Hand-over after the visit to the toy brand

The customer sells online only and wants a ready-to-fly, radio-controlled toy hexacopter with propeller guards, for beginners in gardens and sports halls. They plan 50,000 a year.

It goes out fully built in one carton, which couriers will throw about. The aircraft must fit in 900 x 820 x 130 mm and weigh no more than 600 g without a camera.

Their returns are mostly broken propellers and dead motors. When it drifts into a flat wall, the guard must touch before a blade does. Buyers must be able to change a propeller at home with a small screwdriver. The brand's repair desk must be able to change a motor without soldering, and wants to stock one motor only.

Flight time is 9 minutes on a charge, without the camera. The brand's charger is for 7.4 V two-cell packs with a three-pin balance plug at 2.5 mm pitch. Its handset works at 2.4 GHz.

Some buyers will add the brand's camera: 60 g, up to 40 x 40 x 25 mm, on a bracket with two holes for 1.7 mm screws 20 mm apart. It has a three-pin plug at 1.25 mm pitch for power, ground and trigger. It hangs at the front, and the aircraft must still climb and steer well with it.

Children will handle it. An arm must stand a 70 N pull along its length and a 3 N push down at its rotor. With the camera on, the aircraft must also bear a landing on only three of its feet.

The pilot has to tell front from back in the air, also at dusk.

The designer's answer:

## What the aircraft has to lift and survive

I plan for 520 g, which is 5.1 N, or 0.85 N for each of six rotors. The camera brings it to 580 g and 0.95 N. For a brisk climb and for steering I want at least half as much again, so each rotor must reach about 1.5 N.

On the ground, the worst normal case is three feet with the camera on: 5.7 N / 3 = 1.9 N a foot at rest. In a landing with the motors cut, that weight comes on at once and counts double. The handling loads are the 3 N push and the 70 N pull.

## Large, slow propellers for nine minutes

Ideal hover power is T^1.5 / √(2ρA). A 195 mm propeller at 0.85 N needs 2.9 W; one of half that diameter needs 5.9 W, and flight time would roughly halve. Going the other way, the plan could grow by just under 12% before it filled the 900 mm limit, but the guards' plan area, and their mass with it, would grow by a quarter. I stay at 195 mm.

The rotors stand 60 degrees apart on a 272 mm radius, so neighbours are also 272 mm apart. Three turn each way, with fixed pitch, and the board steers by their speeds alone. The two front propellers are red. Each pod has a white light. Through bare 2.6 mm holes all six would look alike, and a pilot well off to the side would not see them. So each shines into a matt lens, 10 mm long, that stands out below the pod: red on the front two and clear on the other four. The lens ends 31.8 − 10 = 21.8 mm above the ground and the gear guard at 25 mm, so 3 mm of it shows under the guard from the side, save where a leg of a foot stands in the way.

A propeller takes about 12 mN m at 3,600 rpm in hover and 22 mN m at 4,800 rpm for 1.5 N. These are estimates to be tested on a thrust stand.

## A small brushed motor needs a gear

A brushed motor of 10 x 12 x 25 mm gives 4 mN m at 29,500 rpm and 2.4 A. Driving directly, it would need three times that torque just to hover, at about three times the current, and would soon overheat. One spur stage of 11 to 68 teeth gives 6.18:1, and at 90% efficiency 4 x 6.18 x 0.9 = 22 mN m at 4,800 rpm. Hover with the camera takes 13.5 mN m, against the 16 that the motor bears for a whole flight.

The teeth are module 0.4, at 15.8 mm centres. The motor's front bush sits in a 4.02 mm pilot hole in the holder, which sets that distance. The wheel is acetal, which damp hardly swells; the pinion is nylon. The 3 mm steel shaft runs in two 3 x 6 x 2 mm ball bearings, 27.5 mm apart between centres.

The can may near 110 C in a hard flight, an estimate to be tested. ABS would soften there, so holder and cover are glass-filled nylon. A child who picks the aircraft up could be burnt, so each pod needs a shield that stands off the hot parts and lets air through; how cool it stays is to be tested. The holder combines the gear guard, bearing tower, motor pocket and foot in one moulding, drawn along the shaft with three slides.

## Battery and current

Hover costs 12 mN m x 377 rad/s = 4.5 W at each propeller. With gear loss and a motor about half efficient, that is 10 W each and 60 W in all. Nine minutes use 9 Wh. A two-cell 1,600 mAh pack holds 11.8 Wh, so about a quarter stays in reserve.

Full power draws 6 x 2.4 = 14.4 A. The board holds each motor to 2.8 A, 17 A in all, within the 20 A battery plug and the arm plugs' 3 A.

## Arms that are light and still stiff

Each boom is a pultruded carbon tube, 4 x 4 mm with a 3 mm bore, and weighs 3 g. Its second moment is 4⁴/12 − π3⁴/64 = 17.4 mm⁴. The 3 N push acts 231 mm beyond the hub's rim: 693 N mm, or 80 MPa, which is low for carbon. A solid ABS boom of equal stiffness would be about 10 mm square and weigh 24 g, which adds 126 g over six arms.

The arm's three wires run inside the bore, where nothing can snag them.

The outer end is glued 11.5 mm deep in the holder: 70 N on about 180 mm² is 0.4 MPa. At the hub, two small keys enter saw cuts in the boom's sides. Each key bears on about 0.3 x 3.6 mm, so 35 N gives 32 MPa. That is close enough to ABS's yield, near 40, to need a test.

The hub frame carries the booms in channels, between ribs up to 9.7 mm deep. A ring screwed over the ribs holds the inner ends down, and the hub cover's brim clamps the booms at the rim.

## A guard that gives way instead of breaking

Six ABS hoops of 4 x 4 mm section would weigh 77 g before anything held them, and they crack. I choose one body of expanded polypropylene for all six rings, their webs and the dome over the electronics. At 40 g a litre, its 2.95 litres weigh 118 g.

Each ring is 260 mm outside and 230 mm inside. The blade tips clear it by 17.5 mm, and a wall stops 32.5 mm from them. The body lies on the booms. Six posts go down through it, straddle the booms and are closed by screwed caps, so the body needs no glue.

A formed 0.3 mm PVC shell gives the dome a glossy surface. Six vents between the booms go through both and let out the board's heat.

## How the pieces are made

At 50,000 a year, moulds suit all the plastic pieces but the shell, which is vacuum-formed and routed. The foam body is steam-moulded from beads and parts at the rings' mid height, with 2 degrees of draft. The hub pieces, tray, posts and caps are injection-moulded ABS with walls of mostly 1.2 to 1.7 mm. The propellers are polypropylene, which bends in a knock. The lenses are polycarbonate and weigh under 1 g together. Rotor shafts are headed from wire, then knurled, drilled, tapped and ground.

Motors, bearings, carbon tube, battery, connectors and screws are bought.

## Carrying the battery and the camera

The pack slides into a tray under the hub from the rear, over a sprung catch. Its plug is the only switch.

The camera screws to two bosses on the tray's front and plugs into a three-pin socket of 1.25 mm pitch on the board. Its centre is about 64 mm ahead of the middle, so it adds 38 N mm of tilt. The front and rear pairs correct that with about 0.04 N a rotor.

## Building and mending it

Each arm is built on the bench: bearings, motor, pinion, shaft with wheel, light board, boom, wires, cover with its lens glued in, and propeller. The six arms drop onto their keys in the hub. Clamp ring, board, cover and tray follow, then the foam, posts and caps, the shell and the battery.

A propeller comes off with one screw. For a motor, the propeller comes off first. One screw, reached inside the ring with a driver under 80 mm long, then frees the cover, which slides back along the boom. The pinion is pulled off, the motor unplugged and lifted out. The keyed motor socket is soldered in half round on the three anticlockwise arms, so one motor with its lead serves all six.

## Check against the brief

- **Size:** met, 804 x 731 x 118 mm.
- **Mass:** about 520 g by estimate as drawn, which leaves 80 g for the motor shields and the finger grilles named below, though the climb with the camera leaves them only about 30 g; open until they are drawn and all is weighed.
- **Nine minutes:** met by calculation as drawn, with 76% of the pack; to be worked out again with shields and grilles, and flown.
- **Camera:** fixing met, and its plug reaches the board's three-pin socket through a port in the hub cover. Thrust is 1.5 / 0.95 = 1.6 times the weight as drawn. To keep it at 1.5 times, the whole may weigh 6 x 1.5 / 1.5 = 6 N, or about 610 g, so shields and grilles may add 30 g, and less if the grilles cost thrust. That is under 2 g apiece for twelve grilles and six shields, so a stronger drive will probably be needed; to be worked out with them, and tested.
- **Charger and handset:** charger met, with a two-cell pack and its balance plug. The 31 mm quarter-wave aerial suits the handset's 2.4 GHz; the radio link and its range are to be tested.
- **Flat wall:** met, with 32.5 mm in hand when level and still about 24 mm at 30 degrees of tilt.
- **3 N push:** to be tested. The boom holds with ease by calculation, but the hub's ribs and clamp ring reach 33 to 34 MPa, not far below ABS's yield, and the spoked holder is not calculated.
- **70 N pull:** to be tested, because of the keys.
- **Three-foot landing:** not met yet. At 2 N a foot the booms alone spring 5 to 6 mm, and the tray hangs 9 mm above the ground. A landing with the motors cut springs them twice as far, 10 to 12 mm, and the hub gives too, so the tray strikes. Either the feet must grow, for which the height limit leaves 12 mm, and the hub's ribs be made stronger, since 3.8 N at a foot bends them 1.4 times as hard as the 3 N push, to about 48 MPa and past ABS's yield; or tray and pack must be shown to bear the blow; either way it is then to be tested.
- **Propeller change at home:** met as drawn, with a driver up to about 105 mm long; a longer one has to tilt a few degrees to clear the ring. The upper grille will have to come off first, so the change is to be tried again with it.
- **Motor change without soldering, one spare:** met as drawn. The pressed pinion makes it a job for the repair desk. Shield and lower grille must let the cover slide back, or come off before it; to be tried once they are drawn.
- **Broken propellers and dead motors:** not yet shown to be fewer. Rings and soft blades spare the propellers, and the board cuts off a jammed motor, but crashes and the life of the brushes have to be tested.
- **Front and back:** by day the red propellers mark the front, but they blur as they spin, so their range is to be tried in flight. At dusk the lights tell them apart, red on the front two pods and white on the other four, with 3 mm of each lens in sight below the gear guard; how far off they can be told apart is to be tested at dusk.
- **Courier handling:** to be tested in the final carton.
- **50,000 a year:** the processes suit it, but the output isn't shown. It means 300,000 arms, each threaded and soldered on the bench; mould cavities and bench hours have to be worked out.
- **Beginners:** open. The board has a gyroscope and accelerometer, but its levelling must be tuned and flown, in halls and in garden wind.

Safe handling by children is missed. The hot motors have no shields, and the blade tips run just above the rings' top, so the guards do not keep fingers out from above. The gear guards are open below, where a finger can reach the running teeth; the shields must close them too, without hiding the lenses, and come off for the pinion. Each ring needs a light grille above and below the blades, too fine for a child's finger and removable with the propeller's screwdriver. Its mass and the thrust it costs have to be worked out, as both eat into the nine minutes and the climb with the camera.

The model below has neither grilles nor motor shields yet; both must be drawn and tested on a running aircraft before release.

design.py (build123d, millimetres) builds the pieces and their assembly, and ends with product, the parts list, where each made piece names the folder of its shop programs. Its other words: bodies: what moves as one, the first standing still; joins: how the copies of a body hold; joints: a tree, each at 0 in the pose drawn; couples: gears, screws, belts and cables; cables: drawn only; order: each copy with the way it comes from, and how far; show: about six seconds of the product at work; yearly: how many are made in a year; spec: the ratings, loads, sizes and flows of such a product; drives: what moves each axis; tools: tool points with their payload; balances: it walks, flies, swims or balances; tolerances: datums, sizes and fits that matter, by piece. Part 1 of 2:

FILE: design.py
"""Toy hexacopter: six geared brushed drives on carbon booms, under a foam body of six guard rings."""
import math
from functools import cache

from build123d import *


# ---- Layout
ARMS = 6
ARM_STEP = 360 / ARMS
ROTOR_R = 272  # circle through the rotor axes
ARM_NAMES = ["right", "front right", "front left", "left", "rear left", "rear right"]
BLADE_ANGLES = [89, 150, 209, 264, 324, 32]
DRAFT = 0.7

# ---- Boom: pultruded carbon tube, 4 x 4 with a round bore
BOOM = 4
BOOM_BORE = 3
BOOM_Z = 39.5
BOOM_LOW, BOOM_TOP = BOOM_Z - BOOM / 2, BOOM_Z + BOOM / 2
BOOM_START = 18  # from the centre
BOOM_END = -33  # from the rotor axis
BOOM_L = ROTOR_R + BOOM_END - BOOM_START
BOOM_PLAY = 0.1
KEY_AT, KEY_W, KEY_DEPTH = 3.5, 1.6, 0.35  # a saw cut in each side, so far from the inner end, takes a key of the hub

# ---- Screws: thread, length; head across and high by thread
SCREW, SMALL_SCREW, PROP_SCREW = 1.7, 1.4, 1.6
SCREW_L, LONG_SCREW_L, SMALL_SCREW_L, PROP_SCREW_L = 6, 8, 4, 3
HEADS = {SCREW: (3.2, 1.4), SMALL_SCREW: (2.7, 1.15), PROP_SCREW: (3.2, 1.3)}
PILOT, SMALL_PILOT = 1.4, 1.1
CLEAR, SMALL_CLEAR = 1.9, 1.6
BOSS_D = 4.2
LEAD_IN = 0.3

# ---- Guard body
RING_OUT, RING_IN = 130, 115
RING_TOP = 71
RING_MID = (BOOM_TOP + RING_TOP) / 2
RING_EDGE = 3.5
FOAM_DRAFT = 2
RIM_OUT, RIM_IN = 153, 140
NOTCH_OUT, NOTCH_IN, NOTCH_RIM = 9.5, 8, 5  # radii outside and inside a web, and between ring and rim
RIM_KNEE, RIM_DIP, RIM_SPAN = 132, 6, 20  # behind each gap the rim falls away from this radius, by so much, over so many degrees
STEAM_D, STEAM_DEPTH, STEAM_Z = 4, 0.2, 59.5  # marks that the mould's steam vents leave on the rings' walls
STEAM_STEP, STEAM_SPAN = 10, 200  # degrees from mark to mark, and of each ring's open outside
DOME_TOP, DOME_R, DOME_WALL = 117.5, 200, 12
DOME_Z = DOME_TOP - DOME_R
DOME_COVE = 6
CEILING_Z = 61  # under the rim
VENT_Z = 96  # the level at which the vent's outline is given
VENT_TIP, VENT_END = 67, 125.5
VENT_TIP_R, VENT_CORNER_R, VENT_EDGE = 13.5, 10, 1.5
VENT_SPREAD = 28
VENT_DRAFT = 10
VENT_PLAY = 0.7  # round the shell's funnel in the foam
POST_R = 108
FOAM_BOSS_D, FOAM_BOSS_Z = 28, 57
POCKET_L, POCKET_W, POCKET_Z = 10.5, 17.5, 77

# ---- Shell
SHELL_R = 129
SHELL_T, SHELL_GLUE = 0.3, 0.15
SHELL_DIP, SHELL_FLOOR = 10, RING_TOP  # a vent's floor lies so far under the dome, and no lower than this
SHELL_LIP = 1

# ---- Body post and cap
POST_L, POST_W = 4.6, 13
POST_WALL = 1.3
POST_HEAD = 1.6
POST_FOOT = 6.5
POST_SCREW_Y = 4.3
POST_GRIP = 0.8  # its head sinks so far into the foam
POST_TOP = POCKET_Z - POST_GRIP + POST_HEAD / 2  # the middle of its head
CAP_FLOOR, CAP_CORNER = 2.2, 0.25

# ---- Gear stage
MODULE, PRESSURE_ANGLE = 0.4, 20
GEAR_TEETH, PINION_TEETH = 68, 11
SHIFT = 0.3
ADDENDUM, DEDENDUM = 0.95, 1.35  # in modules: the teeth run from 0.16 closer to 0.18 wider than drawn
GEAR_THINNING, PINION_THINNING = 0.09, 0.04  # the backlash comes off the teeth
RATIO = GEAR_TEETH / PINION_TEETH
MOTOR_X = -MODULE * (GEAR_TEETH + PINION_TEETH) / 2
GEAR_Z, GEAR_FACE = 25.3, 2.8
GEAR_WEB = 1.6
GEAR_RIM_R = 11.7
GEAR_HUB_D, GEAR_HUB_Z, GEAR_HUB_TOP = 5.6, 23.5, 28.85
GEAR_HOLES, GEAR_HOLE_D, GEAR_HOLE_R = 6, 5.2, 8
PINION_Z, PINION_FACE = 24.8, 3.8
PRESS = 0.04
KNURL_BITE = 0.09  # the bores of wheel and pinion lie so far under their knurls' crests
BORE_BAND, KNURL_BAND, SEAT_BAND = 0.035, 0.02, 0.04  # plus or minus, on those bores, the shaft's knurl and the bearing seats

# ---- Shaft and MR63 bearings
SHAFT_D, SHAFT_TOP = 3, 71
KNURL_D, KNURL_L = 3.1, 4.6  # straight knurl in the gear's bore, drawn plain
SHAFT_HEAD_D, SHAFT_HEAD = 4.6, 1
BEARING_D, BEARING_W, BEARING_RING_D = 6, 2, 4.2
FLAT_Y, FLAT_Z = 1.1, 66.5  # a flat on its top end clocks and drives the propeller
END_FLOAT = 0.2

# ---- Motor: N50, a flat-sided can
MOTOR_D, MOTOR_FLATS, MOTOR_L = 12, 10, 25
MOTOR_SHAFT = 1.5
MOTOR_BUSH_D, MOTOR_BUSH = 4, 1
TAG_Y, TAG_H = 3, 2.2
MOTOR_SOCKET_X, MOTOR_PITCH = -25.8, 2  # the socket for its lead stands on the light board
MOTOR_SOCKET_L, MOTOR_SOCKET_W, MOTOR_SOCKET_H = 4.4, 5.9, 6
MOTOR_PLUG_DEPTH, MOTOR_PLUG_GRIP = 4.8, 1.2  # in the socket, and above it

# ---- Motor holder, about the rotor axis, +x outward
GUARD_R, GUARD_WALL = 16, 1.4
GUARD_LOW, GUARD_TOP = 25, 31.5
GUARD_BACK, GUARD_BACK_W = -23, 11
DECK, DECK_FRONT = 1.2, -13
SPOKE_W, SPOKE_H = 1.8, 2.5
GUSSET_R, GUSSET_H, SPOKE_RISE = 6.5, 4.5, 2.3
TOWER_LOW, TOWER_TOP = 29, 58.5
TOWER_D, TOWER_BORE = 6, 3.4
COLLAR_D, COLLAR_H = 8, 4.2
TOWER_CONE, TOWER_RIB = 1.8, 1.2
RELIEF_D, RELIEF_H = 4.8, 0.4  # keeps the shoulder off the inner ring
WALL = 1.1
POCKET_TOP = 52
CRUSH_RIB, CAN_GRIP, CAN_PLAY = 0.6, 0.045, 0.1  # a side: the ribs press the can, and the wall stands off it
SLIT_W, SLIT_ANGLE = 2.2, 38
BUSH_HOLE = MOTOR_BUSH_D + 0.02  # pilots the motor, and so sets the gears' centre distance
SOCKET_END, SOCKET_KNEE, SOCKET_W = -44.5, -40.5, 7.4
SOCKET_LOW, SOCKET_ROOF = 35, BOOM_TOP + 1.6
CHEEKS_W, CHEEK_GAP = 9.2, 6.4
GLUE_GAP = 0.1  # round the boom, between the ribs that centre it
PEG_X, PEG_Y, PEG_D, PEG_L = -36.7, 2.5, 1.5, 1.3  # for the light board
PEG_GRIP = 0.045  # the pegs are hexagons, whose corners crush by so much in the board's holes
COVER_SCREW_Z, COVER_BOSS_D = 50.2, 3.4
FOOT_LEAN, FOOT_FLARE = 14.5, 0.4
FOOT_BAND, FOOT_TOE = 4.5, 0.8
WINDOW_TOP, WINDOW_R = 24.4, 2.5
WINDOW_KNEE, WINDOW_APEX = 15.5, 20  # above these the side leg stands upright and widens into the guard, so that it draws
WINDOW_ANGLE = 45
WINDOW_SIDE, WINDOW_FRONT = 7.3, (-7.8, -9.2)  # its edges from its middle: at the side leg, and at the front leg's top and foot

# ---- Motor cover, about the rotor axis
COVER_SEAM, COVER_NOSE = -21, -51.5
COVER_LOW, COVER_BACK = 31.7, 48
COVER_W, COVER_WAIST = 12.6, -40
NOSE_W, NOSE_H, NOSE_L = 7.4, 8, 3.5
HOOD_TOP, HOOD_LOW = 62, 59
HOOD_FRONT, HOOD_BACK, HOOD_FOOT = -15.5, -29, -35.5
RECESS_X = -28.3
LED_X, LED_HOLE = -32, 2.6
LENS_D, LENS_L, LENS_STEM, LENS_PLAY = 4, 10, 1, 0.1  # it ends lower than the gear guard, so that it shows from the side
LIGHT_L, LIGHT_W, LIGHT_T, LIGHT_CORNER = 15, 9.2, 0.8, 0.5
LIGHT_X, LIGHT_Z = -31, SOCKET_LOW - LIGHT_T
LIGHT_PAD_X, LIGHT_PAD_PITCH, LIGHT_HOLE = -29.6, 1.9, 0.8  # for the arm's three wires
RAIL_Y, RAIL_PLAY = 3.9, 0.05  # two rails keep the board on its pegs

# ---- Propeller. Rows: span, trailing and leading edge, height of the mean line, its slope and camber, thickness
PROP_TOP = 76
BLADE_ROOT = [
    (0, -9, 9, 75, 0, 0.02, 2.6),
    (7, -9, 9.2, 74.5, 0.12, 0.019, 2.4),
    (14, -10.8, 9.5, 74.1, 0.23, 0.017, 2),
]
BLADE = [
    (21, -17, 9.5, 73.9, 0.26, 0.016, 1.8),
    (58, -11.8, 8.1, 74.3, 0.22, 0.016, 1.5),
    (95, -6.7, 6.7, 74.7, 0.19, 0.016, 1.2),
]
BLADE_TIP = [(96.8, -6, 6, 74.7, 0.19, 0.016, 1.15), (97.5, -4.6, 4.6, 74.7, 0.19, 0.016, 1.1)]
BLADE_EDGE = 0.6
PROP_BOSS_D = 5.8
PROP_LOW = TOWER_TOP + END_FLOAT
PROP_SCREW_Z, PROP_SEAT = 64, 2.4
PROP_PLAY, PROP_BORE_L = 0.04, 7.5  # so much of its bore is straight
PROP_WEB = 1.2  # over the bore; it stops on the shaft's end

# ---- Hub
HUB_R, HUB_WINDOW_R, HUB_CENTRE_R = 41, 27, 9
HUB_PLATE, HUB_WALL = 1.5, 1.2
HUB_LOW = BOOM_LOW - HUB_PLATE
CHANNEL_H = 3.6
HUB_RIB, HUB_RIB_TOP, HUB_EYE_R = 1.6, 47.2, 4.8  # deep ribs carry the booms' bending through the middle
RIB_KNEE, RIB_END = 22, 32  # between these radii they slope down under the cover
HUB_BRIM = 2.2
HUB_SCREW_R, HUB_SCREW_ASIDE = 35, 5.5  # a screw on each side of each boom
CLAMP_IN, CLAMP_OUT, CLAMP_T = 16.7, 20.3, 2.6  # the ring that holds the booms' inner ends down
CLAMP_R, CLAMP_PAD, CLAMP_ASIDE, CLAMP_LUG = 19.3, 1.8, 4.3, 2.6  # its pads, and the screw beside each
VISOR_W, VISOR_L, VISOR_ANGLE = 10, 9, 23  # leads the pack in under the plate
WIRE_ANGLE, WIRE_NOTCH = 17, 4.6  # an arm's wires leave the hub so far past its boom
SUPPLY_ANGLE, SUPPLY_NOTCH = 283, 5.6
SUPPLY_GRIP = 1.7  # frame and cover pinch the battery lead to this
HUB_DRAW = 0.1  # bosses end so far short, so that the screws draw cover and ring onto the booms
CLAMP_Z = HUB_RIB_TOP + HUB_DRAW
CROWN_R, CROWN_TOP, CROWN_EDGE = 33.6, 62, 4
PORT_W, PORT_R = 11.5, 28.5
ROOF_HOLE_D, ROOF_HOLE_R, AERIAL_HOLE = 5, 19, 3

# ---- Control board and its JST XH sockets
VOLTS, MOTOR_AMPS, LIGHT_AMPS = 7.4, 2.8, 0.01  # the pack, the most that the board lets a motor draw, and a light
BOARD_R, BOARD_T, BOARD_Z = 31, 1.2, 52
BOARD_TOP = BOARD_Z + BOARD_T
BOARD_POST_R, BOARD_POST_ASIDE, BOARD_HOLE = 26.5, -5, 2
SOCKET_R = 21.2  # its row of pins
XH_PITCH, XH_PIN, XH_HOLE = 2.5, 0.64, 0.95
XH_W, XH_H, XH_BACK, XH_MOUTH, XH_DEPTH = 9.9, 6.1, -2.3, 9.2, 5.5
PLUG_W, PLUG_H, PLUG_L = 7.4, 4.1, 7.5
SUPPLY_PADS = {"plus": (2, -14.5), "minus": (-2, -14.5)}
SUPPLY_HOLE = 1.6
CAMERA_ANGLE, CAMERA_R, CAMERA_PORT_W = 52, 26.3, 6.5  # a Molex PicoBlade socket for the camera
CAMERA_PITCH, CAMERA_HOLE = 1.25, 0.5
CAMERA_PIN, CAMERA_W, CAMERA_H, CAMERA_BACK, CAMERA_MOUTH, CAMERA_DEPTH = 0.3, 5.5, 3.4, -1.05, 4.45, 3.3
AERIAL_PAD, AERIAL_L = (0, 15), 31  # a quarter wave at 2.4 GHz

# ---- Battery and tray
PACK_W, PACK_L, PACK_H = 31, 78, 17
SIDE_ROOM, HEADROOM = 1.6, 1.7  # for a pack that is oversize or has swollen
PAD_W, PAD_H, PAD_T, PAD_FITTED = 20, 10, 6, 4  # sponge on the front wall takes up a pack 2 longer or shorter
TRAY_WALL, TRAY_FLOOR = 1.3, 1.7
TRAY_W = PACK_W + SIDE_ROOM + 2 * TRAY_WALL
TRAY_FRONT, TRAY_MOUTH, TRAY_BACK, MOUTH_FLARE = 39, -31, -43, 1.2
TRAY_WINDOW, RUNNER_X, RUNNER_W = (-12, 8), 7.5, 3
TONGUE_W, TONGUE_END = 20, -56
TONGUE_ROOT, TONGUE_SLIT, TONGUE_TAPER = -16, 2.4, 0.55
ROOT_RIB, ROOT_RIB_W = 2.5, 1.5  # under the tongue's root and the runners
TRAY_BARB, RAMP_RIBS = 4.8, 5  # it opens at 5 N on the ramp
RAMP_ANGLE, RAMP_R = 26, 50  # the ramp is bowed, so that it gets no steeper as the tongue bends
STOP_L, STOP_T, STOP_GAP, STOP_ANGLE = 5, 2, 4.9, 16  # the band under the tongue, which it meets just after it has let the pack go
MOUNT_X, MOUNT_H = 10, 8  # two bosses on the front wall for the camera's screws
PACK_Z = HUB_LOW - HEADROOM - PACK_H
TRAY_LOW = PACK_Z - TRAY_FLOOR
PACK_Y = TRAY_FRONT - TRAY_WALL - PAD_FITTED - PACK_L / 2
PACK_BACK = PACK_Y - PACK_L / 2
POWER_PLUG_W, POWER_PLUG_H, POWER_PITCH = 10.8, 5.5, 4.6  # mini T plug
SOCKET_HALF_L, PLUG_HALF_L = 11, 6.5
BLADE_W, BLADE_T, BLADE_L = 3, 1, 6.5  # its two contacts
POWER_PLUG_AT = (22, -81, 32)
BALANCE_PLUG_AT, BALANCE_TURN = (19, -64, 9), -40

UP = (Align.CENTER, Align.CENTER, Align.MIN)
DOWN = (Align.CENTER, Align.CENTER, Align.MAX)
FLIP = Rot(180, 0, 0)


def tan(angle):
    return math.tan(math.radians(angle))


def polar(radius, angle, aside=0):
    """The point at that radius and angle, moved aside to the left."""
    c, s = math.cos(math.radians(angle)), math.sin(math.radians(angle))
    return radius * c - aside * s, radius * s + aside * c


def level(z):
    return Plane.XY.offset(z)


@cache
def pilot(depth):
    """A cored pilot hole with its lead-in, for a thread-forming screw that points down."""
    with BuildPart() as hole:
        with BuildSketch(Plane.XZ):
            Polygon((0, 0), (0, -depth), (PILOT / 2 - depth * tan(DRAFT), -depth), (PILOT / 2, -LEAD_IN), (PILOT / 2 + LEAD_IN, 0), align=None)
        revolve(axis=Axis.Z)
    return hole.part


BOARD_SCREWS = [polar(BOARD_POST_R, k * ARM_STEP, BOARD_POST_ASIDE) for k in (0, 2, 4)]
CLAMP_SCREWS = [polar(CLAMP_R, k * ARM_STEP, CLAMP_ASIDE) for k in range(ARMS)]
COVER_BOSSES = [polar(HUB_SCREW_R, k * ARM_STEP, side * HUB_SCREW_ASIDE) for k in range(ARMS) for side in (1, -1)]
TRAY_SCREWS = [COVER_BOSSES[n] for n in (3, 4, 9, 10)]  # the four beside the tray hold it too
HUB_SCREWS = [boss for boss in COVER_BOSSES if boss not in TRAY_SCREWS]
MOUNTS = [(side * MOUNT_X, TRAY_FRONT + BOSS_D / 2 - 0.4) for side in (1, -1)]


# ================================================================ Foam body and shell
def nestled(a, ra, b, rb):
    """The point at ra from a and at rb from b, on the right of the line from a to b."""
    way, span = (b - a).normalized(), (b - a).length
    along = (ra**2 - rb**2 + span**2) / (2 * span)
    return a + way * along + Vector(way.Y, -way.X) * math.sqrt(ra**2 - along**2)


def toward(a, b, distance):
    return a + (b - a).normalized() * distance


def body_plan():
    """Six rings on a central rim, joined by webs, with a rounded gap behind each web."""
    centre, ring, next_ring = Vector(), Vector(ROTOR_R, 0), Vector(polar(ROTOR_R, ARM_STEP))
    outer = nestled(ring, RING_OUT + NOTCH_OUT, next_ring, RING_OUT + NOTCH_OUT)
    inner = nestled(next_ring, RING_OUT + NOTCH_IN, ring, RING_OUT + NOTCH_IN)
    first = nestled(ring, RING_OUT + NOTCH_RIM, centre, RIM_OUT + NOTCH_RIM)
    second = nestled(centre, RIM_OUT + NOTCH_RIM, next_ring, RING_OUT + NOTCH_RIM)
    with BuildLine() as lobe:
        start = toward(ring, outer, RING_OUT)
        ThreePointArc((start.X, -start.Y), (ROTOR_R + RING_OUT, 0), start)
        RadiusArc(start, toward(next_ring, outer, RING_OUT), NOTCH_OUT)
    with BuildSketch() as gap:
        with BuildLine():
            stops = [
                (toward(ring, first, RING_OUT), RING_OUT),
                (toward(ring, inner, RING_OUT), -NOTCH_IN),
                (toward(next_ring, inner, RING_OUT), RING_OUT),
                (toward(next_ring, second, RING_OUT), -NOTCH_RIM),
                (toward(centre, second, RIM_OUT), RIM_OUT),
                (toward(centre, first, RIM_OUT), -NOTCH_RIM),
            ]
            for (a, radius), (b, _) in zip(stops, stops[1:] + stops[:1]):
                RadiusArc(a, b, radius)
        make_face()
    with BuildSketch(level(RING_MID)) as plan:
        with BuildLine():
            add([edge.rotate(Axis.Z, k * ARM_STEP) for k in range(ARMS) for edge in lobe.edges()])
        make_face()
        with PolarLocations(ROTOR_R, ARMS):
            Circle(RING_IN, mode=Mode.SUBTRACT)
        with PolarLocations(0, ARMS):
            add(gap.sketch, mode=Mode.SUBTRACT)
    return plan.sketch


def dome_z(radius, grow=0):
    return DOME_Z + math.sqrt((DOME_R + grow) ** 2 - radius**2)


def dome_foot(z, grow=0):
    """The dome's radius at that height."""
    return math.sqrt((DOME_R + grow) ** 2 - (z - DOME_Z) ** 2)


@cache
def dome(grow, radius):
    """The dome grown by so much, with its cove and the rim round it out to that radius."""
    with BuildPart() as solid:
        with BuildSketch(Plane.XZ) as section:
            with BuildLine():
                foot = (dome_foot(RING_TOP + grow, grow), RING_TOP + grow)
                Polyline(foot, (radius, RING_TOP + grow), (radius, BOOM_TOP + RING_EDGE), (0, BOOM_TOP + RING_EDGE), (0, DOME_TOP + grow))
                RadiusArc((0, DOME_TOP + grow), foot, DOME_R + grow)
            make_face()
            fillet(section.vertices().sort_by_distance(foot)[0], DOME_COVE - grow)
        revolve(axis=Axis.Z)
    return solid.part


@cache
def dome_room(grow=0):
    """The hollow under the dome and its rim."""
    with BuildPart() as room:
        with BuildSketch(Plane.XZ) as section:
            with BuildLine():
                inner = grow - DOME_WALL
                cove = (RIM_IN + grow - (CEILING_Z - BOOM_TOP) * tan(2 * FOAM_DRAFT), CEILING_Z + grow)
                foot, crown = (dome_foot(CEILING_Z + grow, inner), CEILING_Z + grow), (0, DOME_TOP + inner)
                Polyline(foot, cove, (RIM_IN + grow, BOOM_TOP), (0, BOOM_TOP), crown)
                RadiusArc(crown, foot, DOME_R + inner)
            make_face()
            fillet([section.vertices().sort_by_distance(corner)[0] for corner in (cove, foot)], DOME_COVE)
        revolve(axis=Axis.Z)
    return room.part


def vent_edges(part):
    """Where the six funnels meet the dome's outside."""
    crown = part.faces().filter_by(GeomType.SPHERE).sort_by(lambda f: f.bounding_box().max.Z)[-1]
    return [edge for wire in crown.inner_wires() for edge in wire.edges()]


def vent_stops(at_tip, at_end):
    """A vent's outline along +x, grown by so much at its tip and at its wide end: anticlockwise, each point with the radius of the arc from it (0 for a line)."""
    tip = Vector(VENT_TIP + VENT_TIP_R, 0)
    side = Vector(polar(1, VENT_SPREAD))
    start = tip + Vector(polar(VENT_TIP_R - VENT_CORNER_R, VENT_SPREAD + 90))
    corner = start + side * (math.sqrt(start.dot(side) ** 2 + (VENT_END - VENT_CORNER_R) ** 2 - start.length**2) - start.dot(side))
    tip_r, corner_r, span = VENT_TIP_R + at_tip, VENT_CORNER_R + at_end, corner - tip
    square = Vector(polar(1, math.degrees(math.atan2(span.Y, span.X) + math.acos((tip_r - corner_r) / span.length))))
    a, b, c = corner + corner.normalized() * corner_r, corner + square * corner_r, tip + square * tip_r
    return [((a.X, -a.Y), VENT_END + at_end), ((a.X, a.Y), corner_r), ((b.X, b.Y), 0), ((c.X, c.Y), tip_r), ((c.X, -c.Y), 0), ((b.X, -b.Y), corner_r)]


def vent_plan(stops, z):
    with BuildSketch(level(z)) as plan:
        with BuildLine():
            for (a, radius), (b, _) in zip(stops, stops[1:] + stops[:1]):
                RadiusArc(a, b, -radius) if radius else Line(a, b)
        make_face()
    return plan.sketch


def funnel_at(z):
    """How much wider a vent is at that level."""
    return (z - VENT_Z) * tan(VENT_DRAFT)


@cache
def vent(grow):
    """A vent's funnel, through the whole dome."""
    with BuildPart() as funnel:
        low = grow + funnel_at(FOAM_BOSS_Z)
        extrude(vent_plan(vent_stops(low, low), FOAM_BOSS_Z), DOME_TOP - FOAM_BOSS_Z)
        draft(funnel.faces().filter_by(lambda f: abs(f.normal_at().Z) < 0.5), level(FOAM_BOSS_Z), -VENT_DRAFT)
    return funnel.part


@cache
def post_slot():
    with BuildPart() as slot:
        with BuildSketch(level(FOAM_BOSS_Z)):
            Rectangle(POST_L + 0.3, POST_W + 0.3)
        with BuildSketch(level(POCKET_Z)):
            Rectangle(POST_L + 1.3, POST_W + 1.3)
        loft()
        with BuildSketch(level(POCKET_Z)):
            RectangleRounded(POCKET_L, POCKET_W, 1)
        extrude(amount=DOME_TOP - POCKET_Z, taper=-FOAM_DRAFT)
    return slot.part


@cache
def foam_boss():
    """Hangs under the dome; its slanted top ends inside the dome's wall."""
    top = dome_z(POST_R, -DOME_WALL / 2)
    with BuildPart() as boss:
        with Locations((0, 0, FOAM_BOSS_Z)):
            Cone(FOAM_BOSS_D / 2, FOAM_BOSS_D / 2 + (DOME_TOP - FOAM_BOSS_Z) * tan(FOAM_DRAFT), DOME_TOP - FOAM_BOSS_Z, align=UP)
        fillet(boss.edges().sort_by(Axis.Z)[0], RING_EDGE - 1)
        split(bisect_by=Plane((0, 0, top), z_dir=(POST_R, 0, top - DOME_Z)), keep=Keep.BOTTOM)
    return boss.part


@cache
def rim_dip():
    """What the rim lacks behind a gap: a slope with a round edge, deepest in the middle and running out at the rings."""
    with BuildPart() as dip:
        for share in (-1, -0.5, 0, 0.5, 1):
            start, edge = (RIM_KNEE, RING_TOP + 0.3), (RIM_OUT + 0.2, RING_TOP + 0.3 - RIM_DIP * (1 - share**2))
            with BuildSketch(Plane.XZ.rotated((0, 0, share * RIM_SPAN / 2))) as section:
                Polygon(start, edge, (RIM_OUT + 0.3, RING_MID), (RIM_OUT + 1, RING_MID), (RIM_OUT + 1, RING_TOP + 2), (RIM_KNEE, RING_TOP + 2), align=None)
                fillet(section.vertices().sort_by_distance(edge)[0], RING_EDGE + 0.5)
        loft()
    return dip.part


def steam_places():
    """The steam vents of the ring on +x, each with its z pointing out of the foam."""
    inset = (STEAM_Z - RING_MID) * tan(FOAM_DRAFT)
    outside = [(RING_OUT - inset, angle, 90 - FOAM_DRAFT) for angle in range(-STEAM_SPAN // 2, STEAM_SPAN // 2 + 1, STEAM_STEP)]
    inside = [(RING_IN + inset, angle + STEAM_STEP / 2, FOAM_DRAFT - 90) for angle in range(0, 360, STEAM_STEP)]
    return [Pos(ROTOR_R, 0, STEAM_Z) * Rot(0, 0, angle) * Pos(radius, 0, 0) * Rot(0, tilt, 0) for radius, angle, tilt in outside + inside]


def make_guard_body():
    with BuildPart() as body:
        extrude(body_plan(), RING_TOP - RING_MID)
        draft(body.faces().filter_by(lambda f: abs(f.normal_at().Z) < 0.5), level(RING_MID), FOAM_DRAFT)
        fillet(body.faces().sort_by(Axis.Z)[-1].edges(), RING_EDGE)
        mirror(about=level(RING_MID))
        add(dome(0, RIM_IN))
        add(dome_room(), mode=Mode.SUBTRACT)
        underside = body.faces().sort_by(Axis.Z)[0]
        fillet(underside.inner_wires().sort_by_distance((0, 0, BOOM_TOP))[0].edges(), RING_EDGE)
        with PolarLocations(0, ARMS, ARM_STEP / 2):
            add(vent(VENT_PLAY), mode=Mode.SUBTRACT)
        fillet(vent_edges(body.part), VENT_EDGE + VENT_PLAY)
        with PolarLocations(POST_R, ARMS):
            add(foam_boss())
            add(post_slot(), mode=Mode.SUBTRACT)
        with PolarLocations(0, ARMS, ARM_STEP / 2):
            add(rim_dip(), mode=Mode.SUBTRACT)
        with PolarLocations(0, ARMS):
            with Locations(steam_places()):
                Cone(STEAM_D / 2 - STEAM_DEPTH, STEAM_D / 2 + STEAM_DEPTH, 2 * STEAM_DEPTH, mode=Mode.SUBTRACT)
    return body.part


@cache
def shell_form(grow, radius):
    """The dome with a sunk floor in each vent, grown by so much: the shell's inside or outside."""
    with BuildPart() as dip:
        add(vent(-grow))
        with Locations(Pos(0, 0, DOME_Z) * Rot(0, 0, 180)):
            Sphere(DOME_R - SHELL_DIP + grow, mode=Mode.SUBTRACT)
        split(bisect_by=level(SHELL_FLOOR + grow))
    with BuildPart() as form:
        add(dome(grow, radius))
        with PolarLocations(0, ARMS, ARM_STEP / 2):
            add(dip.part, mode=Mode.SUBTRACT)
        fillet(vent_edges(form.part), VENT_EDGE + grow)
    return form.part


def shell_opening(inset=0):
    """What is routed out of each vent's floor: all but a narrow lip."""
    lip = SHELL_GLUE + SHELL_T + SHELL_LIP + inset
    return vent_stops(funnel_at(dome_z(VENT_TIP + VENT_TIP_R, -SHELL_DIP)) - lip, funnel_at(SHELL_FLOOR) - lip)


def make_shell():
    with BuildPart() as shell:
        add(shell_form(SHELL_GLUE + SHELL_T, RIM_IN - 1))
        add(shell_form(SHELL_GLUE, RIM_IN), mode=Mode.SUBTRACT)
        Cylinder(SHELL_R, 2 * DOME_TOP, align=UP, mode=Mode.INTERSECT)
        with BuildPart(mode=Mode.PRIVATE) as opening:
            extrude(vent_plan(shell_opening(), BOOM_TOP), DOME_TOP)
        with PolarLocations(0, ARMS, ARM_STEP / 2):
            add(opening.part, mode=Mode.SUBTRACT)
    return shell.part


def make_body_post():
    """Hangs in the foam by its head; its foot straddles the boom. Six posts on six spokes centre the body with no need of friction."""
    foot_low, saddle = BOOM_Z, BOOM_TOP + BOOM_PLAY + POST_WALL
    with BuildPart() as post:
        with BuildSketch(Plane.YZ):
            with Locations((0, POST_TOP)):
                Rectangle(POCKET_W - 1, POST_HEAD)
        extrude(amount=(POCKET_L - 1) / 2, both=True, taper=DRAFT)
        stem = POST_TOP - saddle
        with Locations((0, 0, saddle)):
            Box(POST_WALL, POST_W - POST_WALL, stem, align=UP)
            with GridLocations(0, POST_W - POST_WALL, 1, 2):
                Box(POST_L, POST_WALL, stem, align=UP)
        with Locations((0, 0, foot_low)):
            with GridLocations(0, 2 * POST_SCREW_Y, 1, 2):
                Cylinder(BOSS_D / 2, POST_FOOT, align=UP)
            Box(BOSS_D - 0.6, 2 * POST_SCREW_Y, saddle - foot_low, align=UP)
            Box(POST_L, BOOM + BOOM_PLAY, BOOM / 2 + BOOM_PLAY, align=UP, mode=Mode.SUBTRACT)
        with Locations([Pos(0, y, foot_low) * FLIP for y in (POST_SCREW_Y, -POST_SCREW_Y)]):
            add(pilot(POST_FOOT - 1), mode=Mode.SUBTRACT)
    return post.part


def make_post_cap():
    """Its screws close it solid on the post, so they don't bend it; the foam draws it up against the boom."""
    low, top = BOOM_LOW - CAP_FLOOR, BOOM_Z
    with BuildPart() as cap_:
        with BuildSketch(level(low)):
            SlotCenterToCenter(2 * POST_SCREW_Y, POST_L, rotation=90)
        extrude(amount=top - low, taper=2 * DRAFT)
        with BuildSketch(Plane.YZ):
            with Locations((0, BOOM_Z + BOOM_PLAY / 2)):
                RectangleRounded(BOOM + BOOM_PLAY, BOOM + BOOM_PLAY, CAP_CORNER)
        extrude(amount=POST_L, both=True, mode=Mode.SUBTRACT)
        chamfer(cap_.edges().group_by(Axis.Z)[-1].filter_by(Axis.X), LEAD_IN)
        with Locations((0, 0, top)):
            with GridLocations(0, 2 * POST_SCREW_Y, 1, 2):
                Hole(CLEAR / 2)
    return cap_.part


# ================================================================ Drive pod
def lean(z):
    """How far the foot has moved outward at that height."""
    return FOOT_LEAN * (1 - z / GUARD_LOW)


def guard_plan(inset, z):
    """The gear guard's drop shape."""
    corner = Vector(GUARD_BACK, GUARD_BACK_W / 2)
    touch = polar(GUARD_R, math.degrees(math.atan2(corner.Y, corner.X) - math.acos(GUARD_R / corner.length)))
    with BuildSketch(level(z)) as plan:
        with BuildLine():
            Polyline(touch, corner, (corner.X, -corner.Y), (touch[0], -touch[1]))
            ThreePointArc((touch[0], -touch[1]), (GUARD_R, 0), touch)
        make_face()
        if inset:
            offset(amount=-inset, kind=Kind.INTERSECTION)
    return plan.sketch


def can_plan(grow, z, x=MOTOR_X):
    """The motor can's outline: round, with two flats."""
    with BuildSketch(level(z)) as plan:
        with Locations((x, 0)):
            Circle(MOTOR_D / 2 + grow)
            Rectangle(2 * MOTOR_D, MOTOR_FLATS + 2 * grow, mode=Mode.INTERSECT)
    return plan.sketch


@cache
def foot_cone(radius):
    with BuildPart() as cone:
        for z, flare in ((0, FOOT_FLARE), (GUARD_LOW, 0)):
            with BuildSketch(level(z)):
                with Locations(Pos(lean(z), 0) * Rot(0, 0, 180)):
                    Circle(radius + flare)
        loft()
    return cone.part


def window_plane():
    return Plane((0, 0, 0), x_dir=(*polar(1, WINDOW_ANGLE + 90), 0), z_dir=(*polar(1, WINDOW_ANGLE), 0))


def window_point(across, z):
    return across - lean(z) * math.sin(math.radians(WINDOW_ANGLE)), z


def window_apex():
    return window_point(WINDOW_SIDE, WINDOW_KNEE)[0] + 0.1, WINDOW_APEX


@cache
def foot_window():
    with BuildPart() as window:
        with BuildSketch(window_plane()) as outline:
            corners = (WINDOW_FRONT[0], WINDOW_TOP), (WINDOW_FRONT[1], FOOT_BAND), (WINDOW_SIDE, FOOT_BAND), (WINDOW_SIDE, WINDOW_KNEE)
            points = [window_point(*c) for c in corners]
            Polygon(*points, window_apex(), (window_apex()[0] - 0.15, WINDOW_TOP), align=None)
            fillet(outline.vertices().sort_by_distance(window_apex())[1:], WINDOW_R)
        extrude(amount=2 * GUARD_R + FOOT_LEAN)
    return window.part


@cache
def behind_foot(shift=0):
    """All that lies inboard of the two side legs."""
    knee, heel = GUARD_LOW - WINDOW_R, WINDOW_R / 2
    edge = (-WINDOW_R, GUARD_LOW), (lean(knee), knee), (lean(heel), heel), (FOOT_LEAN + WINDOW_R / 2, 0)
    with BuildPart() as behind:
        with BuildSketch(Plane.XZ):
            Polygon((COVER_NOSE, 0), *[(x + shift, z) for x, z in edge[::-1]], (COVER_NOSE, GUARD_LOW), align=None)
        extrude(amount=GUARD_R + 2, both=True)
    return behind.part


def make_motor_holder():
    with BuildPart() as foot:
        add(foot_cone(GUARD_R))
        add(foot_cone(GUARD_R - GUARD_WALL), mode=Mode.SUBTRACT)
        add(behind_foot(), mode=Mode.SUBTRACT)
        add([foot_window(), foot_window().mirror(Plane.XZ)], mode=Mode.SUBTRACT)
        split(bisect_by=Plane.YZ.offset(FOOT_LEAN + GUARD_R + FOOT_FLARE - FOOT_TOE), keep=Keep.BOTTOM)
    with BuildPart() as holder:
        # Gear guard, with three spokes and a deck under the motor
        extrude(guard_plan(0, GUARD_LOW), GUARD_TOP - GUARD_LOW, taper=DRAFT)
        extrude(guard_plan(GUARD_WALL, GUARD_LOW), GUARD_TOP - GUARD_LOW, taper=2 * DRAFT, mode=Mode.SUBTRACT)
        add(foot.part)
        with BuildSketch(level(GUARD_TOP)):
            add(guard_plan(GUARD_WALL / 2, 0))
            split(bisect_by=Plane.YZ.offset(DECK_FRONT), keep=Keep.BOTTOM)
            add(can_plan(WALL - 0.2, 0))
        extrude(amount=-DECK)
        with BuildSketch(level(GUARD_TOP)):
            with PolarLocations(0, 3, -90, 270):
                Rectangle(GUARD_R - GUARD_WALL / 2, SPOKE_W, align=(Align.MIN, Align.CENTER))
        extrude(amount=-SPOKE_H, taper=2 * DRAFT)
        with BuildPart(mode=Mode.PRIVATE) as gussets:
            with BuildSketch(level(GUARD_TOP)):
                with PolarLocations(0, 3, -90, 270):
                    Rectangle(GUARD_R - GUARD_WALL / 2, SPOKE_W, align=(Align.MIN, Align.CENTER))
            extrude(amount=GUSSET_H + 2, taper=2 * DRAFT)
            with BuildSketch(Plane.XZ):
                Polygon((0, GUARD_TOP), (GUARD_R - GUARD_WALL - 0.3, GUARD_TOP), (GUSSET_R, GUARD_TOP + SPOKE_RISE), (TOWER_D / 2 - 0.2, GUARD_TOP + GUSSET_H),
                        (0, GUARD_TOP + GUSSET_H), align=None)
            revolve(axis=Axis.Z, mode=Mode.INTERSECT)
        add(gussets.part)
        # Shaft tower with a rib over each spoke, tied to the motor pocket by a web
        neck, r = TOWER_TOP - COLLAR_H, TOWER_D / 2
        with BuildSketch(Plane.XZ):
            Polygon((0, TOWER_LOW), (COLLAR_D / 2, TOWER_LOW), (COLLAR_D / 2, GUARD_TOP), (r, GUARD_TOP + TOWER_CONE), (r - 0.2, neck - TOWER_CONE),
                    (COLLAR_D / 2, neck), (COLLAR_D / 2 - 0.06, TOWER_TOP), (0, TOWER_TOP), align=None)
        revolve(axis=Axis.Z)
        with BuildSketch(level(GUARD_TOP)):
            with PolarLocations(0, 3, -90, 270):
                Rectangle(COLLAR_D / 2 - 0.15, TOWER_RIB, align=(Align.MIN, Align.CENTER))
        extrude(amount=neck - GUARD_TOP)
        with BuildSketch(level(GUARD_TOP - SPOKE_H)):
            with Locations((MOTOR_X + MOTOR_D / 2, 0)):
                Rectangle(-MOTOR_X - MOTOR_D / 2, SPOKE_W + 0.1, align=(Align.MIN, Align.CENTER))
        extrude(amount=neck - GUARD_TOP + SPOKE_H + TOWER_CONE, taper=DRAFT)
        with BuildSketch(Plane.XZ):
            front = MOTOR_X + MOTOR_D / 2
            Polygon((front, POCKET_TOP), (front + WALL, POCKET_TOP), (-COLLAR_D / 2, neck + TOWER_CONE), (front, neck + TOWER_CONE), align=None)
        extrude(amount=SPOKE_W, both=True, mode=Mode.SUBTRACT)
        # Motor pocket, slit so that it springs on the can and lets the propeller's wash at it
        extrude(can_plan(WALL + 0.3, GUARD_TOP), POCKET_TOP - GUARD_TOP, taper=DRAFT)
        # Boom socket on two cheeks, and the boss for the cover's screw
        add(boom_socket())
        add(back_pad(0))
        with BuildSketch(level(SOCKET_LOW)):
            with Locations((GUARD_BACK + WALL / 2, 0)):
                Rectangle(MOTOR_D / 4, CHEEKS_W, align=(Align.MIN, Align.CENTER))
        extrude(amount=GUARD_TOP - SOCKET_LOW, taper=-DRAFT)
        with BuildSketch(level(SOCKET_LOW)):
            with Locations((GUARD_BACK - 1, 0)):
                Rectangle(WALL + 1.2, CHEEK_GAP - 0.1, align=(Align.MIN, Align.CENTER))
        extrude(amount=COVER_SCREW_Z - SOCKET_LOW, taper=DRAFT)
        add(cheek_gap(), mode=Mode.SUBTRACT)
        with Locations(Plane((RECESS_X + WALL, 0, COVER_SCREW_Z), z_dir=(1, 0, 0))):
            Cylinder(COVER_BOSS_D / 2, GUARD_BACK - RECESS_X - WALL, align=UP)
        add(holder_pins(), mode=Mode.SUBTRACT)
        add(holder_top_core(), mode=Mode.SUBTRACT)
        with Locations((MOTOR_X, 0, GUARD_TOP)):
            Cylinder(BUSH_HOLE / 2, DECK, align=DOWN, mode=Mode.SUBTRACT)
            Cone(BUSH_HOLE / 2, BUSH_HOLE / 2 + LEAD_IN, LEAD_IN, align=DOWN, mode=Mode.SUBTRACT)
        # Two bearing seats and the bore between them
        middle = (TOWER_LOW + TOWER_TOP) / 2
        with BuildPart(mode=Mode.PRIVATE) as bore:
            with BuildSketch(Plane.XZ):
                seat, relief = TOWER_LOW + BEARING_W, TOWER_LOW + BEARING_W + RELIEF_H
                Polygon((0, TOWER_LOW), (BEARING_D / 2 + LEAD_IN, TOWER_LOW), (BEARING_D / 2, TOWER_LOW + LEAD_IN), (BEARING_D / 2 - PRESS / 2, seat), (RELIEF_D / 2 + 0.02, seat),
                        (RELIEF_D / 2, relief), (TOWER_BORE / 2 + 0.15, relief), (TOWER_BORE / 2, middle), (0, middle), align=None)
            revolve(axis=Axis.Z)
            mirror(about=level(middle))
        add(bore.part, mode=Mode.SUBTRACT)
    return holder.part


@cache
def boom_socket():
    """The socket's block, which widens into the cheeks; the light board hangs under it on two pegs."""
    plan = (MOTOR_X - MOTOR_D / 4, CHEEKS_W / 2), (SOCKET_KNEE, CHEEKS_W / 2), (SOCKET_END, SOCKET_W / 2)
    with BuildPart() as block:
        with BuildSketch(level(SOCKET_LOW)):
            Polygon(*plan, *[(x, -y) for x, y in plan[::-1]], align=None)
        extrude(amount=SOCKET_ROOF - SOCKET_LOW, taper=DRAFT)
        with BuildSketch(level(SOCKET_LOW)):
            with Locations((PEG_X, PEG_Y), (PEG_X, -PEG_Y)):
                RegularPolygon(PEG_D / 2 + PEG_GRIP, 6)
        extrude(amount=-PEG_L)
        chamfer(block.edges().group_by(Axis.Z)[0], LEAD_IN)
    return block.part


def back_pad(reach):
    """A pad down the guard's back, under the socket; reach draws it out along the boom."""
    with BuildPart() as pad:
        for z, proud, wider in ((SOCKET_LOW, 0.25, 0), (GUARD_LOW, 0.15, 0.4)):
            with BuildSketch(level(z)):
                with Locations((GUARD_BACK + WALL, 0)):
                    Rectangle(WALL + proud + reach, CHEEKS_W + wider, align=(Align.MAX, Align.CENTER))
        loft()
    return pad.part


@cache
def cheek_gap():
    """The room between the two cheeks, for the wires and the motor's plug."""
    with BuildPart() as gap:
        with BuildSketch(level(SOCKET_LOW)):
            with Locations((BOOM_END + WALL, 0)):
                Rectangle(GUARD_BACK - 0.25 - BOOM_END - WALL, CHEEK_GAP, align=(Align.MIN, Align.CENTER))
        extrude(amount=COVER_SCREW_Z - SOCKET_LOW, taper=DRAFT)
    return gap.part


@cache
def holder_pins():
    """The holder's holes along the boom: its socket with two centring ribs a side, the way for the wires, and the pilot of the cover's screw."""
    with BuildPart() as pins:
        with BuildSketch(Plane.YZ.offset(SOCKET_END)):
            with Locations((0, BOOM_Z)):
                Rectangle(BOOM + 2 * GLUE_GAP, BOOM + 2 * GLUE_GAP)
                with PolarLocations((BOOM + CRUSH_RIB) / 2, 4):
                    with GridLocations(0, BOOM / 2, 1, 2):
                        Rectangle(CRUSH_RIB, CRUSH_RIB, mode=Mode.SUBTRACT)
        extrude(amount=BOOM_END - SOCKET_END)
        with Locations(Plane((BOOM_END, 0, BOOM_Z), z_dir=(1, 0, 0))):
            Cylinder(BOOM_BORE / 2 + 0.1, WALL + 0.2, align=UP)
        with BuildSketch(Plane.YZ.offset(SOCKET_END)):
            with Locations((0, BOOM_Z)):
                Rectangle(BOOM + 2 * LEAD_IN, BOOM + 2 * LEAD_IN)
        extrude(amount=2 * LEAD_IN, taper=30)
        with Locations(Plane((RECESS_X + WALL, 0, COVER_SCREW_Z), z_dir=(1, 0, 0))):
            Cylinder(SMALL_PILOT / 2, SMALL_SCREW_L - 0.2, align=UP)
    return pins.part


@cache
def holder_top_core():
    """The motor's room, its lead-in and its two slits; four straight ribs hold the can upright from the deck to the top."""
    with BuildPart() as core:
        loft([can_plan(CAN_PLAY, GUARD_TOP), can_plan(CAN_PLAY + 0.2, POCKET_TOP - 0.5), can_plan(CAN_PLAY + 0.35, POCKET_TOP)], ruled=True)
        for angle, reach in ((90, MOTOR_FLATS / 2), (-90, MOTOR_FLATS / 2), (0, MOTOR_D / 2), (180, MOTOR_D / 2)):
            for z, width, grip in ((GUARD_TOP, CRUSH_RIB + 0.4, CAN_GRIP), (POCKET_TOP - 2, CRUSH_RIB, CAN_GRIP), (POCKET_TOP - 0.7, CRUSH_RIB - 0.1, -LEAD_IN - 0.05)):
                with BuildSketch(level(z)):
                    with Locations(Pos(MOTOR_X, 0) * Rot(0, 0, angle) * Pos(reach - grip, 0)):
                        Rectangle(WALL / 2, width, align=(Align.MIN, Align.CENTER))
            loft(ruled=True, mode=Mode.SUBTRACT)
        for side in (1, -1):
            for z, width in ((GUARD_TOP, SLIT_W), (POCKET_TOP, SLIT_W + 0.5)):
                with BuildSketch(level(z)):
                    with Locations(Pos(MOTOR_X, 0) * Rot(0, 0, side * SLIT_ANGLE) * Pos(MOTOR_D / 2 + WALL / 2, 0)):
                        Rectangle(3 * WALL, width)
            loft()
    return core.part

@cache
def cover_form(inset):
    """The motor cover's outside, or with an inset the room in it."""
    rise = tan(DRAFT)
    front = HOOD_FRONT + inset
    low, top = COVER_LOW + inset, HOOD_TOP - inset
    nose = COVER_NOSE + (NOSE_L if inset else 0)
    half = NOSE_H / 2 - 0.4 * inset
    back = COVER_BACK - inset
    if inset:
        hood = (RECESS_X + inset, top - (front - RECESS_X) * rise), (RECESS_X + inset, back)
    else:
        hood = (HOOD_BACK, top - (front - HOOD_BACK) * rise), (HOOD_FOOT, back)
    with BuildPart() as form:
        with BuildSketch(Plane.XZ):
            Polygon((front, low - (front - COVER_SEAM) * rise), (front, top), *hood, (COVER_WAIST + 0.2 * inset, back - 0.2), (nose, BOOM_Z + half), (nose, BOOM_Z - half),
                    (COVER_WAIST + 0.2 * inset, low + (COVER_SEAM - COVER_WAIST) * rise), align=None)
        extrude(amount=COVER_W, both=True)
        wide = COVER_W / 2 - inset
        plan = (front, wide), (COVER_WAIST, wide - (front - COVER_WAIST) * rise), (nose, NOSE_W / 2 - 0.4 * inset)
        with BuildSketch():
            Polygon(*plan, *[(x, -y) for x, y in plan[::-1]], align=None)
        extrude(amount=2 * HOOD_TOP, mode=Mode.INTERSECT)
    return form.part


@cache
def cover_room():
    """The room in the motor cover, with a rail under each edge of the light board."""
    start = COVER_NOSE + NOSE_L
    top = LIGHT_Z - RAIL_PLAY + (PEG_X - start) * tan(DRAFT)
    with BuildPart() as room:
        add(cover_form(WALL))
        with BuildSketch(Plane.YZ.offset(start)):
            with Locations((RAIL_Y + WALL, top), (-RAIL_Y - WALL, top)):
                Rectangle(2 * WALL + 0.3, top - COVER_LOW, align=(Align.CENTER, Align.MAX))
        extrude(amount=MOTOR_SOCKET_X - start, taper=DRAFT, mode=Mode.SUBTRACT)
    return room.part


@cache
def hood_rib():
    back, top = RECESS_X + WALL / 2, HOOD_TOP - WALL / 2
    low = GUARD_TOP + MOTOR_L + MOTOR_BUSH - PRESS - (MOTOR_X - MOTOR_BUSH_D / 2 - back) * tan(DRAFT)
    with BuildPart() as rib:
        with BuildSketch(Plane.YZ.offset(back)):
            with Locations((0, low)):
                Rectangle(WALL + 0.2, top - low, align=(Align.CENTER, Align.MIN))
        extrude(amount=HOOD_FRONT - back, taper=DRAFT)
        chamfer(rib.faces().sort_by(Axis.X)[-1].edges().sort_by(Axis.Z)[0], 2 * LEAD_IN)
    return rib.part


def make_motor_cover():
    with BuildPart() as cover:
        add(cover_form(0))
        add(cover_room(), mode=Mode.SUBTRACT)
        # The side walls end at the seam, under the hood; the floor ends at the holder's back
        with BuildSketch(Plane.XZ):
            Polygon((COVER_SEAM, 0), (0, 0), (0, HOOD_LOW + 0.5), (COVER_SEAM, HOOD_LOW), align=None)
        extrude(amount=COVER_W, both=True, mode=Mode.SUBTRACT)
        with BuildSketch(level(COVER_LOW - 1)):
            Polygon((GUARD_BACK - 0.4, -CHEEKS_W / 2 - 0.3), (COVER_SEAM, -COVER_W / 2 + WALL), (COVER_SEAM, COVER_W / 2 - WALL), (GUARD_BACK - 0.4, CHEEKS_W / 2 + 0.3), align=None)
        extrude(amount=2 * WALL + 0.5, mode=Mode.SUBTRACT)
        # A rib runs under the hood to its front, rides up on the motor's rear bush and keeps it down
        add(hood_rib())
        # Recess for the screw, in the slanted back
        with BuildSketch(Plane.YZ.offset(RECESS_X)):
            with Locations((0, (COVER_BACK + HOOD_TOP - WALL) / 2)):
                Rectangle(COVER_W - 2 * WALL - 0.7, HOOD_TOP - WALL - COVER_BACK - 0.4)
        extrude(amount=HOOD_FOOT - RECESS_X, taper=-DRAFT, mode=Mode.SUBTRACT)
        with Locations(Plane((RECESS_X, 0, COVER_SCREW_Z), z_dir=(1, 0, 0))):
            Cylinder(SMALL_CLEAR / 2, WALL, align=UP, mode=Mode.SUBTRACT)
        with Locations(Plane((COVER_NOSE, 0, BOOM_Z), x_dir=(0, 1, 0), z_dir=(1, 0, 0))):
            Box(BOOM + 0.15, BOOM + 0.15, NOSE_L, align=UP, mode=Mode.SUBTRACT)
        with BuildSketch(Plane.YZ.offset(COVER_NOSE + NOSE_L)):
            with Locations((0, BOOM_Z)):
                Rectangle(BOOM + 1, BOOM + 1)
        extrude(amount=-1, taper=30, mode=Mode.SUBTRACT)
        with Locations((LED_X, 0, COVER_LOW)):
            Cylinder(LED_HOLE / 2, 2 * WALL, align=UP, mode=Mode.SUBTRACT)
    return cover.part


def make_lens():
    """Hangs from z = 0; its stem is glued in the hole of the motor cover's floor."""
    with BuildPart() as lens:
        Cone(LENS_D / 2 - LENS_L * tan(DRAFT), LENS_D / 2, LENS_L, align=DOWN)
        fillet(lens.edges().sort_by(Axis.Z)[0], 1.2)
        Cylinder((LED_HOLE - LENS_PLAY) / 2, LENS_STEM, align=UP)
    return lens.part


def gear_plan(teeth, shift, thinning, z):
    """Involute teeth, the first one on +x."""
    alpha, pitch = math.radians(PRESSURE_ANGLE), MODULE * teeth / 2
    base, tip, root = pitch * math.cos(alpha), pitch + MODULE * (ADDENDUM + shift), pitch - MODULE * (DEDENDUM - shift)
    thick = MODULE * (math.pi / 2 + 2 * shift * math.tan(alpha)) - thinning

    def half(r):
        roll = math.acos(min(base / r, 1))
        return math.degrees(thick / (2 * pitch) + math.tan(alpha) - alpha - math.tan(roll) + roll)

    low = max(base, root)
    radii = low, (low + tip) / 2, tip
    with BuildSketch(level(z)) as plan:
        with BuildLine():
            for k in range(teeth):
                at, step = 360 * k / teeth, 360 / teeth
                for side in (-1, 1):
                    ThreePointArc(*[polar(r, at + side * half(r)) for r in radii])
                    if low > root:
                        Line(polar(root, at + side * half(low)), polar(low, at + side * half(low)))
                Line(polar(tip, at - half(tip)), polar(tip, at + half(tip)))
                Line(polar(root, at + half(low)), polar(root, at + step - half(low)))
        make_face()
    return plan.sketch


def make_main_gear():
    top = GEAR_Z + GEAR_FACE
    with BuildPart() as gear:
        extrude(gear_plan(GEAR_TEETH, -SHIFT, GEAR_THINNING, GEAR_Z), GEAR_FACE)
        with Locations((0, 0, GEAR_Z)):
            Cylinder(GEAR_RIM_R, GEAR_FACE - GEAR_WEB, align=UP, mode=Mode.SUBTRACT)
        with Locations((0, 0, GEAR_HUB_Z)):
            Cone(GEAR_HUB_D / 2, GEAR_HUB_D / 2 + 0.1, top - GEAR_HUB_Z, align=UP)
            Cylinder(BEARING_RING_D / 2 + 0.15, GEAR_HUB_TOP - GEAR_HUB_Z, align=UP)  # stops at the inner ring, with room for the gate's scar
        with Locations((0, 0, top)):
            Hole((KNURL_D - KNURL_BITE) / 2)
            with PolarLocations(GEAR_HOLE_R, GEAR_HOLES):
                Hole(GEAR_HOLE_D / 2)
        with Locations((0, 0, GEAR_HUB_Z)):
            Cone(KNURL_D / 2 + LEAD_IN, KNURL_D / 2 - KNURL_BITE, LEAD_IN + KNURL_BITE, align=UP, mode=Mode.SUBTRACT)
    return gear.part


def make_pinion():
    with BuildPart() as pinion:
        extrude(gear_plan(PINION_TEETH, SHIFT, PINION_THINNING, PINION_Z), PINION_FACE)
        with Locations((0, 0, PINION_Z + PINION_FACE)):
            CounterSinkHole((MOTOR_SHAFT - KNURL_BITE) / 2, MOTOR_SHAFT / 2 + LEAD_IN)
    return pinion.part


def make_rotor_shaft():
    r, knurl_top, head_low = SHAFT_D / 2, GEAR_HUB_Z + KNURL_L, GEAR_HUB_Z - SHAFT_HEAD
    with BuildPart() as shaft:
        with BuildSketch(Plane.XZ) as section:
            Polygon((0, head_low), (SHAFT_HEAD_D / 2, head_low), (SHAFT_HEAD_D / 2, GEAR_HUB_Z), (KNURL_D / 2, GEAR_HUB_Z), (KNURL_D / 2, knurl_top), (r, knurl_top),
                    (r, SHAFT_TOP - LEAD_IN), (r - LEAD_IN, SHAFT_TOP), (0, SHAFT_TOP), align=None)
            fillet(section.vertices().group_by(Axis.X)[-1], LEAD_IN)
        revolve(axis=Axis.Z)
        with Locations(Plane((0, 0, PROP_SCREW_Z), z_dir=(0, 1, 0))):
            Hole(PROP_SCREW / 2)  # tapped M1.6
        with Locations((0, FLAT_Y, FLAT_Z)):
            Box(SHAFT_D, r, SHAFT_TOP - FLAT_Z, align=(Align.CENTER, Align.MIN, Align.MIN), mode=Mode.SUBTRACT)
    return shaft.part


def mean_line(row, c):
    _, _, _, height, slope, camber, _ = row
    return height + slope * c - camber * c * c


def blade_section(row):
    """A cambered section with a small land at each edge, thickest toward the leading edge."""
    span, trailing, leading, _, slope, _, thick = row
    nose = min(abs(slope) / 0.2, 1) * math.copysign(0.4, slope)
    stations = [k / 6 for k in range(7)]
    with BuildSketch(Plane.YZ.offset(span)) as section:
        with BuildLine():
            skins = []
            for side in (1, -1):
                points = []
                for f in stations:
                    c, full = trailing + f * (leading - trailing), 4 * f * (1 - f) * (1 + nose * (2 * f - 1))
                    points.append((c, mean_line(row, c) + side * (BLADE_EDGE + (thick - BLADE_EDGE) * full) / 2))
                skins.append(Spline(*points))
            for end in (0, 1):
                Line(skins[0] @ end, skins[1] @ end)
        make_face()
    return section.sketch


def opposite(row):
    span, trailing, leading, height, slope, camber, thick = row
    return -span, -leading, -trailing, height, -slope, camber, thick


def blade_runs():
    """The rows of each smooth stretch, from one tip to the other."""
    half = [BLADE_ROOT[-1:] + BLADE[:1], BLADE, BLADE[-1:] + BLADE_TIP]
    other = [[opposite(row) for row in run[::-1]] for run in half[::-1]]
    return other + [[opposite(row) for row in BLADE_ROOT[:0:-1]] + BLADE_ROOT] + half


@cache
def prop_screw_hole():
    with BuildPart() as hole:
        with Locations(Plane((0, PROP_SEAT, PROP_SCREW_Z), z_dir=(0, 1, 0))):
            Cylinder(HEADS[PROP_SCREW][0] / 2 + 0.15, PROP_BOSS_D, align=UP)
            Cylinder(PROP_SCREW / 2 + 0.1, PROP_SEAT, align=DOWN)
    return hole.part


@cache
def prop_bore():
    """Blind, with a flat: pushed home on the shaft's end, the propeller has its screw's hole in line."""
    r, flat = (SHAFT_D + PROP_PLAY) / 2, FLAT_Y + PROP_PLAY / 2
    with BuildPart() as bore:
        with BuildSketch(Plane.XZ):
            Polygon((0, PROP_LOW), (r + LEAD_IN, PROP_LOW), (r + 0.06, PROP_LOW + LEAD_IN), (r, SHAFT_TOP - PROP_BORE_L), (r, SHAFT_TOP), (0, SHAFT_TOP), align=None)
        revolve(axis=Axis.Z)
        with BuildSketch(Plane.YZ):
            Polygon((SHAFT_D, FLAT_Z - 1), (SHAFT_D, SHAFT_TOP), (flat, SHAFT_TOP), (flat, FLAT_Z + 2 * LEAD_IN), align=None)
        extrude(amount=r, both=True, mode=Mode.SUBTRACT)
    return bore.part


@cache
def make_propeller_ccw():
    with BuildPart() as prop:
        for run in blade_runs():
            loft([blade_section(row) for row in run])
        under = BLADE_ROOT[0][3]
        with Locations((0, 0, PROP_LOW)):
            Cone(PROP_BOSS_D / 2, PROP_BOSS_D / 2 + (under - PROP_LOW) * tan(DRAFT), under - PROP_LOW, align=UP)
        chamfer(prop.edges().sort_by(Axis.Z)[0], (PROP_BOSS_D - RELIEF_D) / 2)  # only the bearing's inner ring meets its end
        with Locations((0, 0, PROP_TOP)):
            Cylinder(2 * PROP_BOSS_D, 1, align=UP, mode=Mode.SUBTRACT)  # a flat on the crown
            Cone(SHAFT_D / 2, SHAFT_D / 2 + 0.1, PROP_TOP - SHAFT_TOP - PROP_WEB, align=DOWN, mode=Mode.SUBTRACT)
        add(prop_bore(), mode=Mode.SUBTRACT)
        add(prop_screw_hole(), mode=Mode.SUBTRACT)
    return prop.part


def make_propeller_cw():
    with BuildPart() as prop:
        add(make_propeller_ccw())
        mirror(about=Plane.YZ, mode=Mode.REPLACE)
    return prop.part


def make_light_board():
    """Its copper and light are on top, and the motor's socket under it; it is fitted face down."""
    with BuildPart() as board:
        with BuildSketch():
            RectangleRounded(LIGHT_L, LIGHT_W, LIGHT_CORNER)
            for x, pitch, count, d in ((LIGHT_PAD_X, LIGHT_PAD_PITCH, 3, LIGHT_HOLE), (MOTOR_SOCKET_X, MOTOR_PITCH, 2, LIGHT_HOLE), (PEG_X, 2 * PEG_Y, 2, PEG_D)):
                with Locations((x - LIGHT_X, 0)):
                    with GridLocations(0, pitch, 1, count):
                        Circle(d / 2, mode=Mode.SUBTRACT)
        extrude(amount=LIGHT_T)
    return board.part
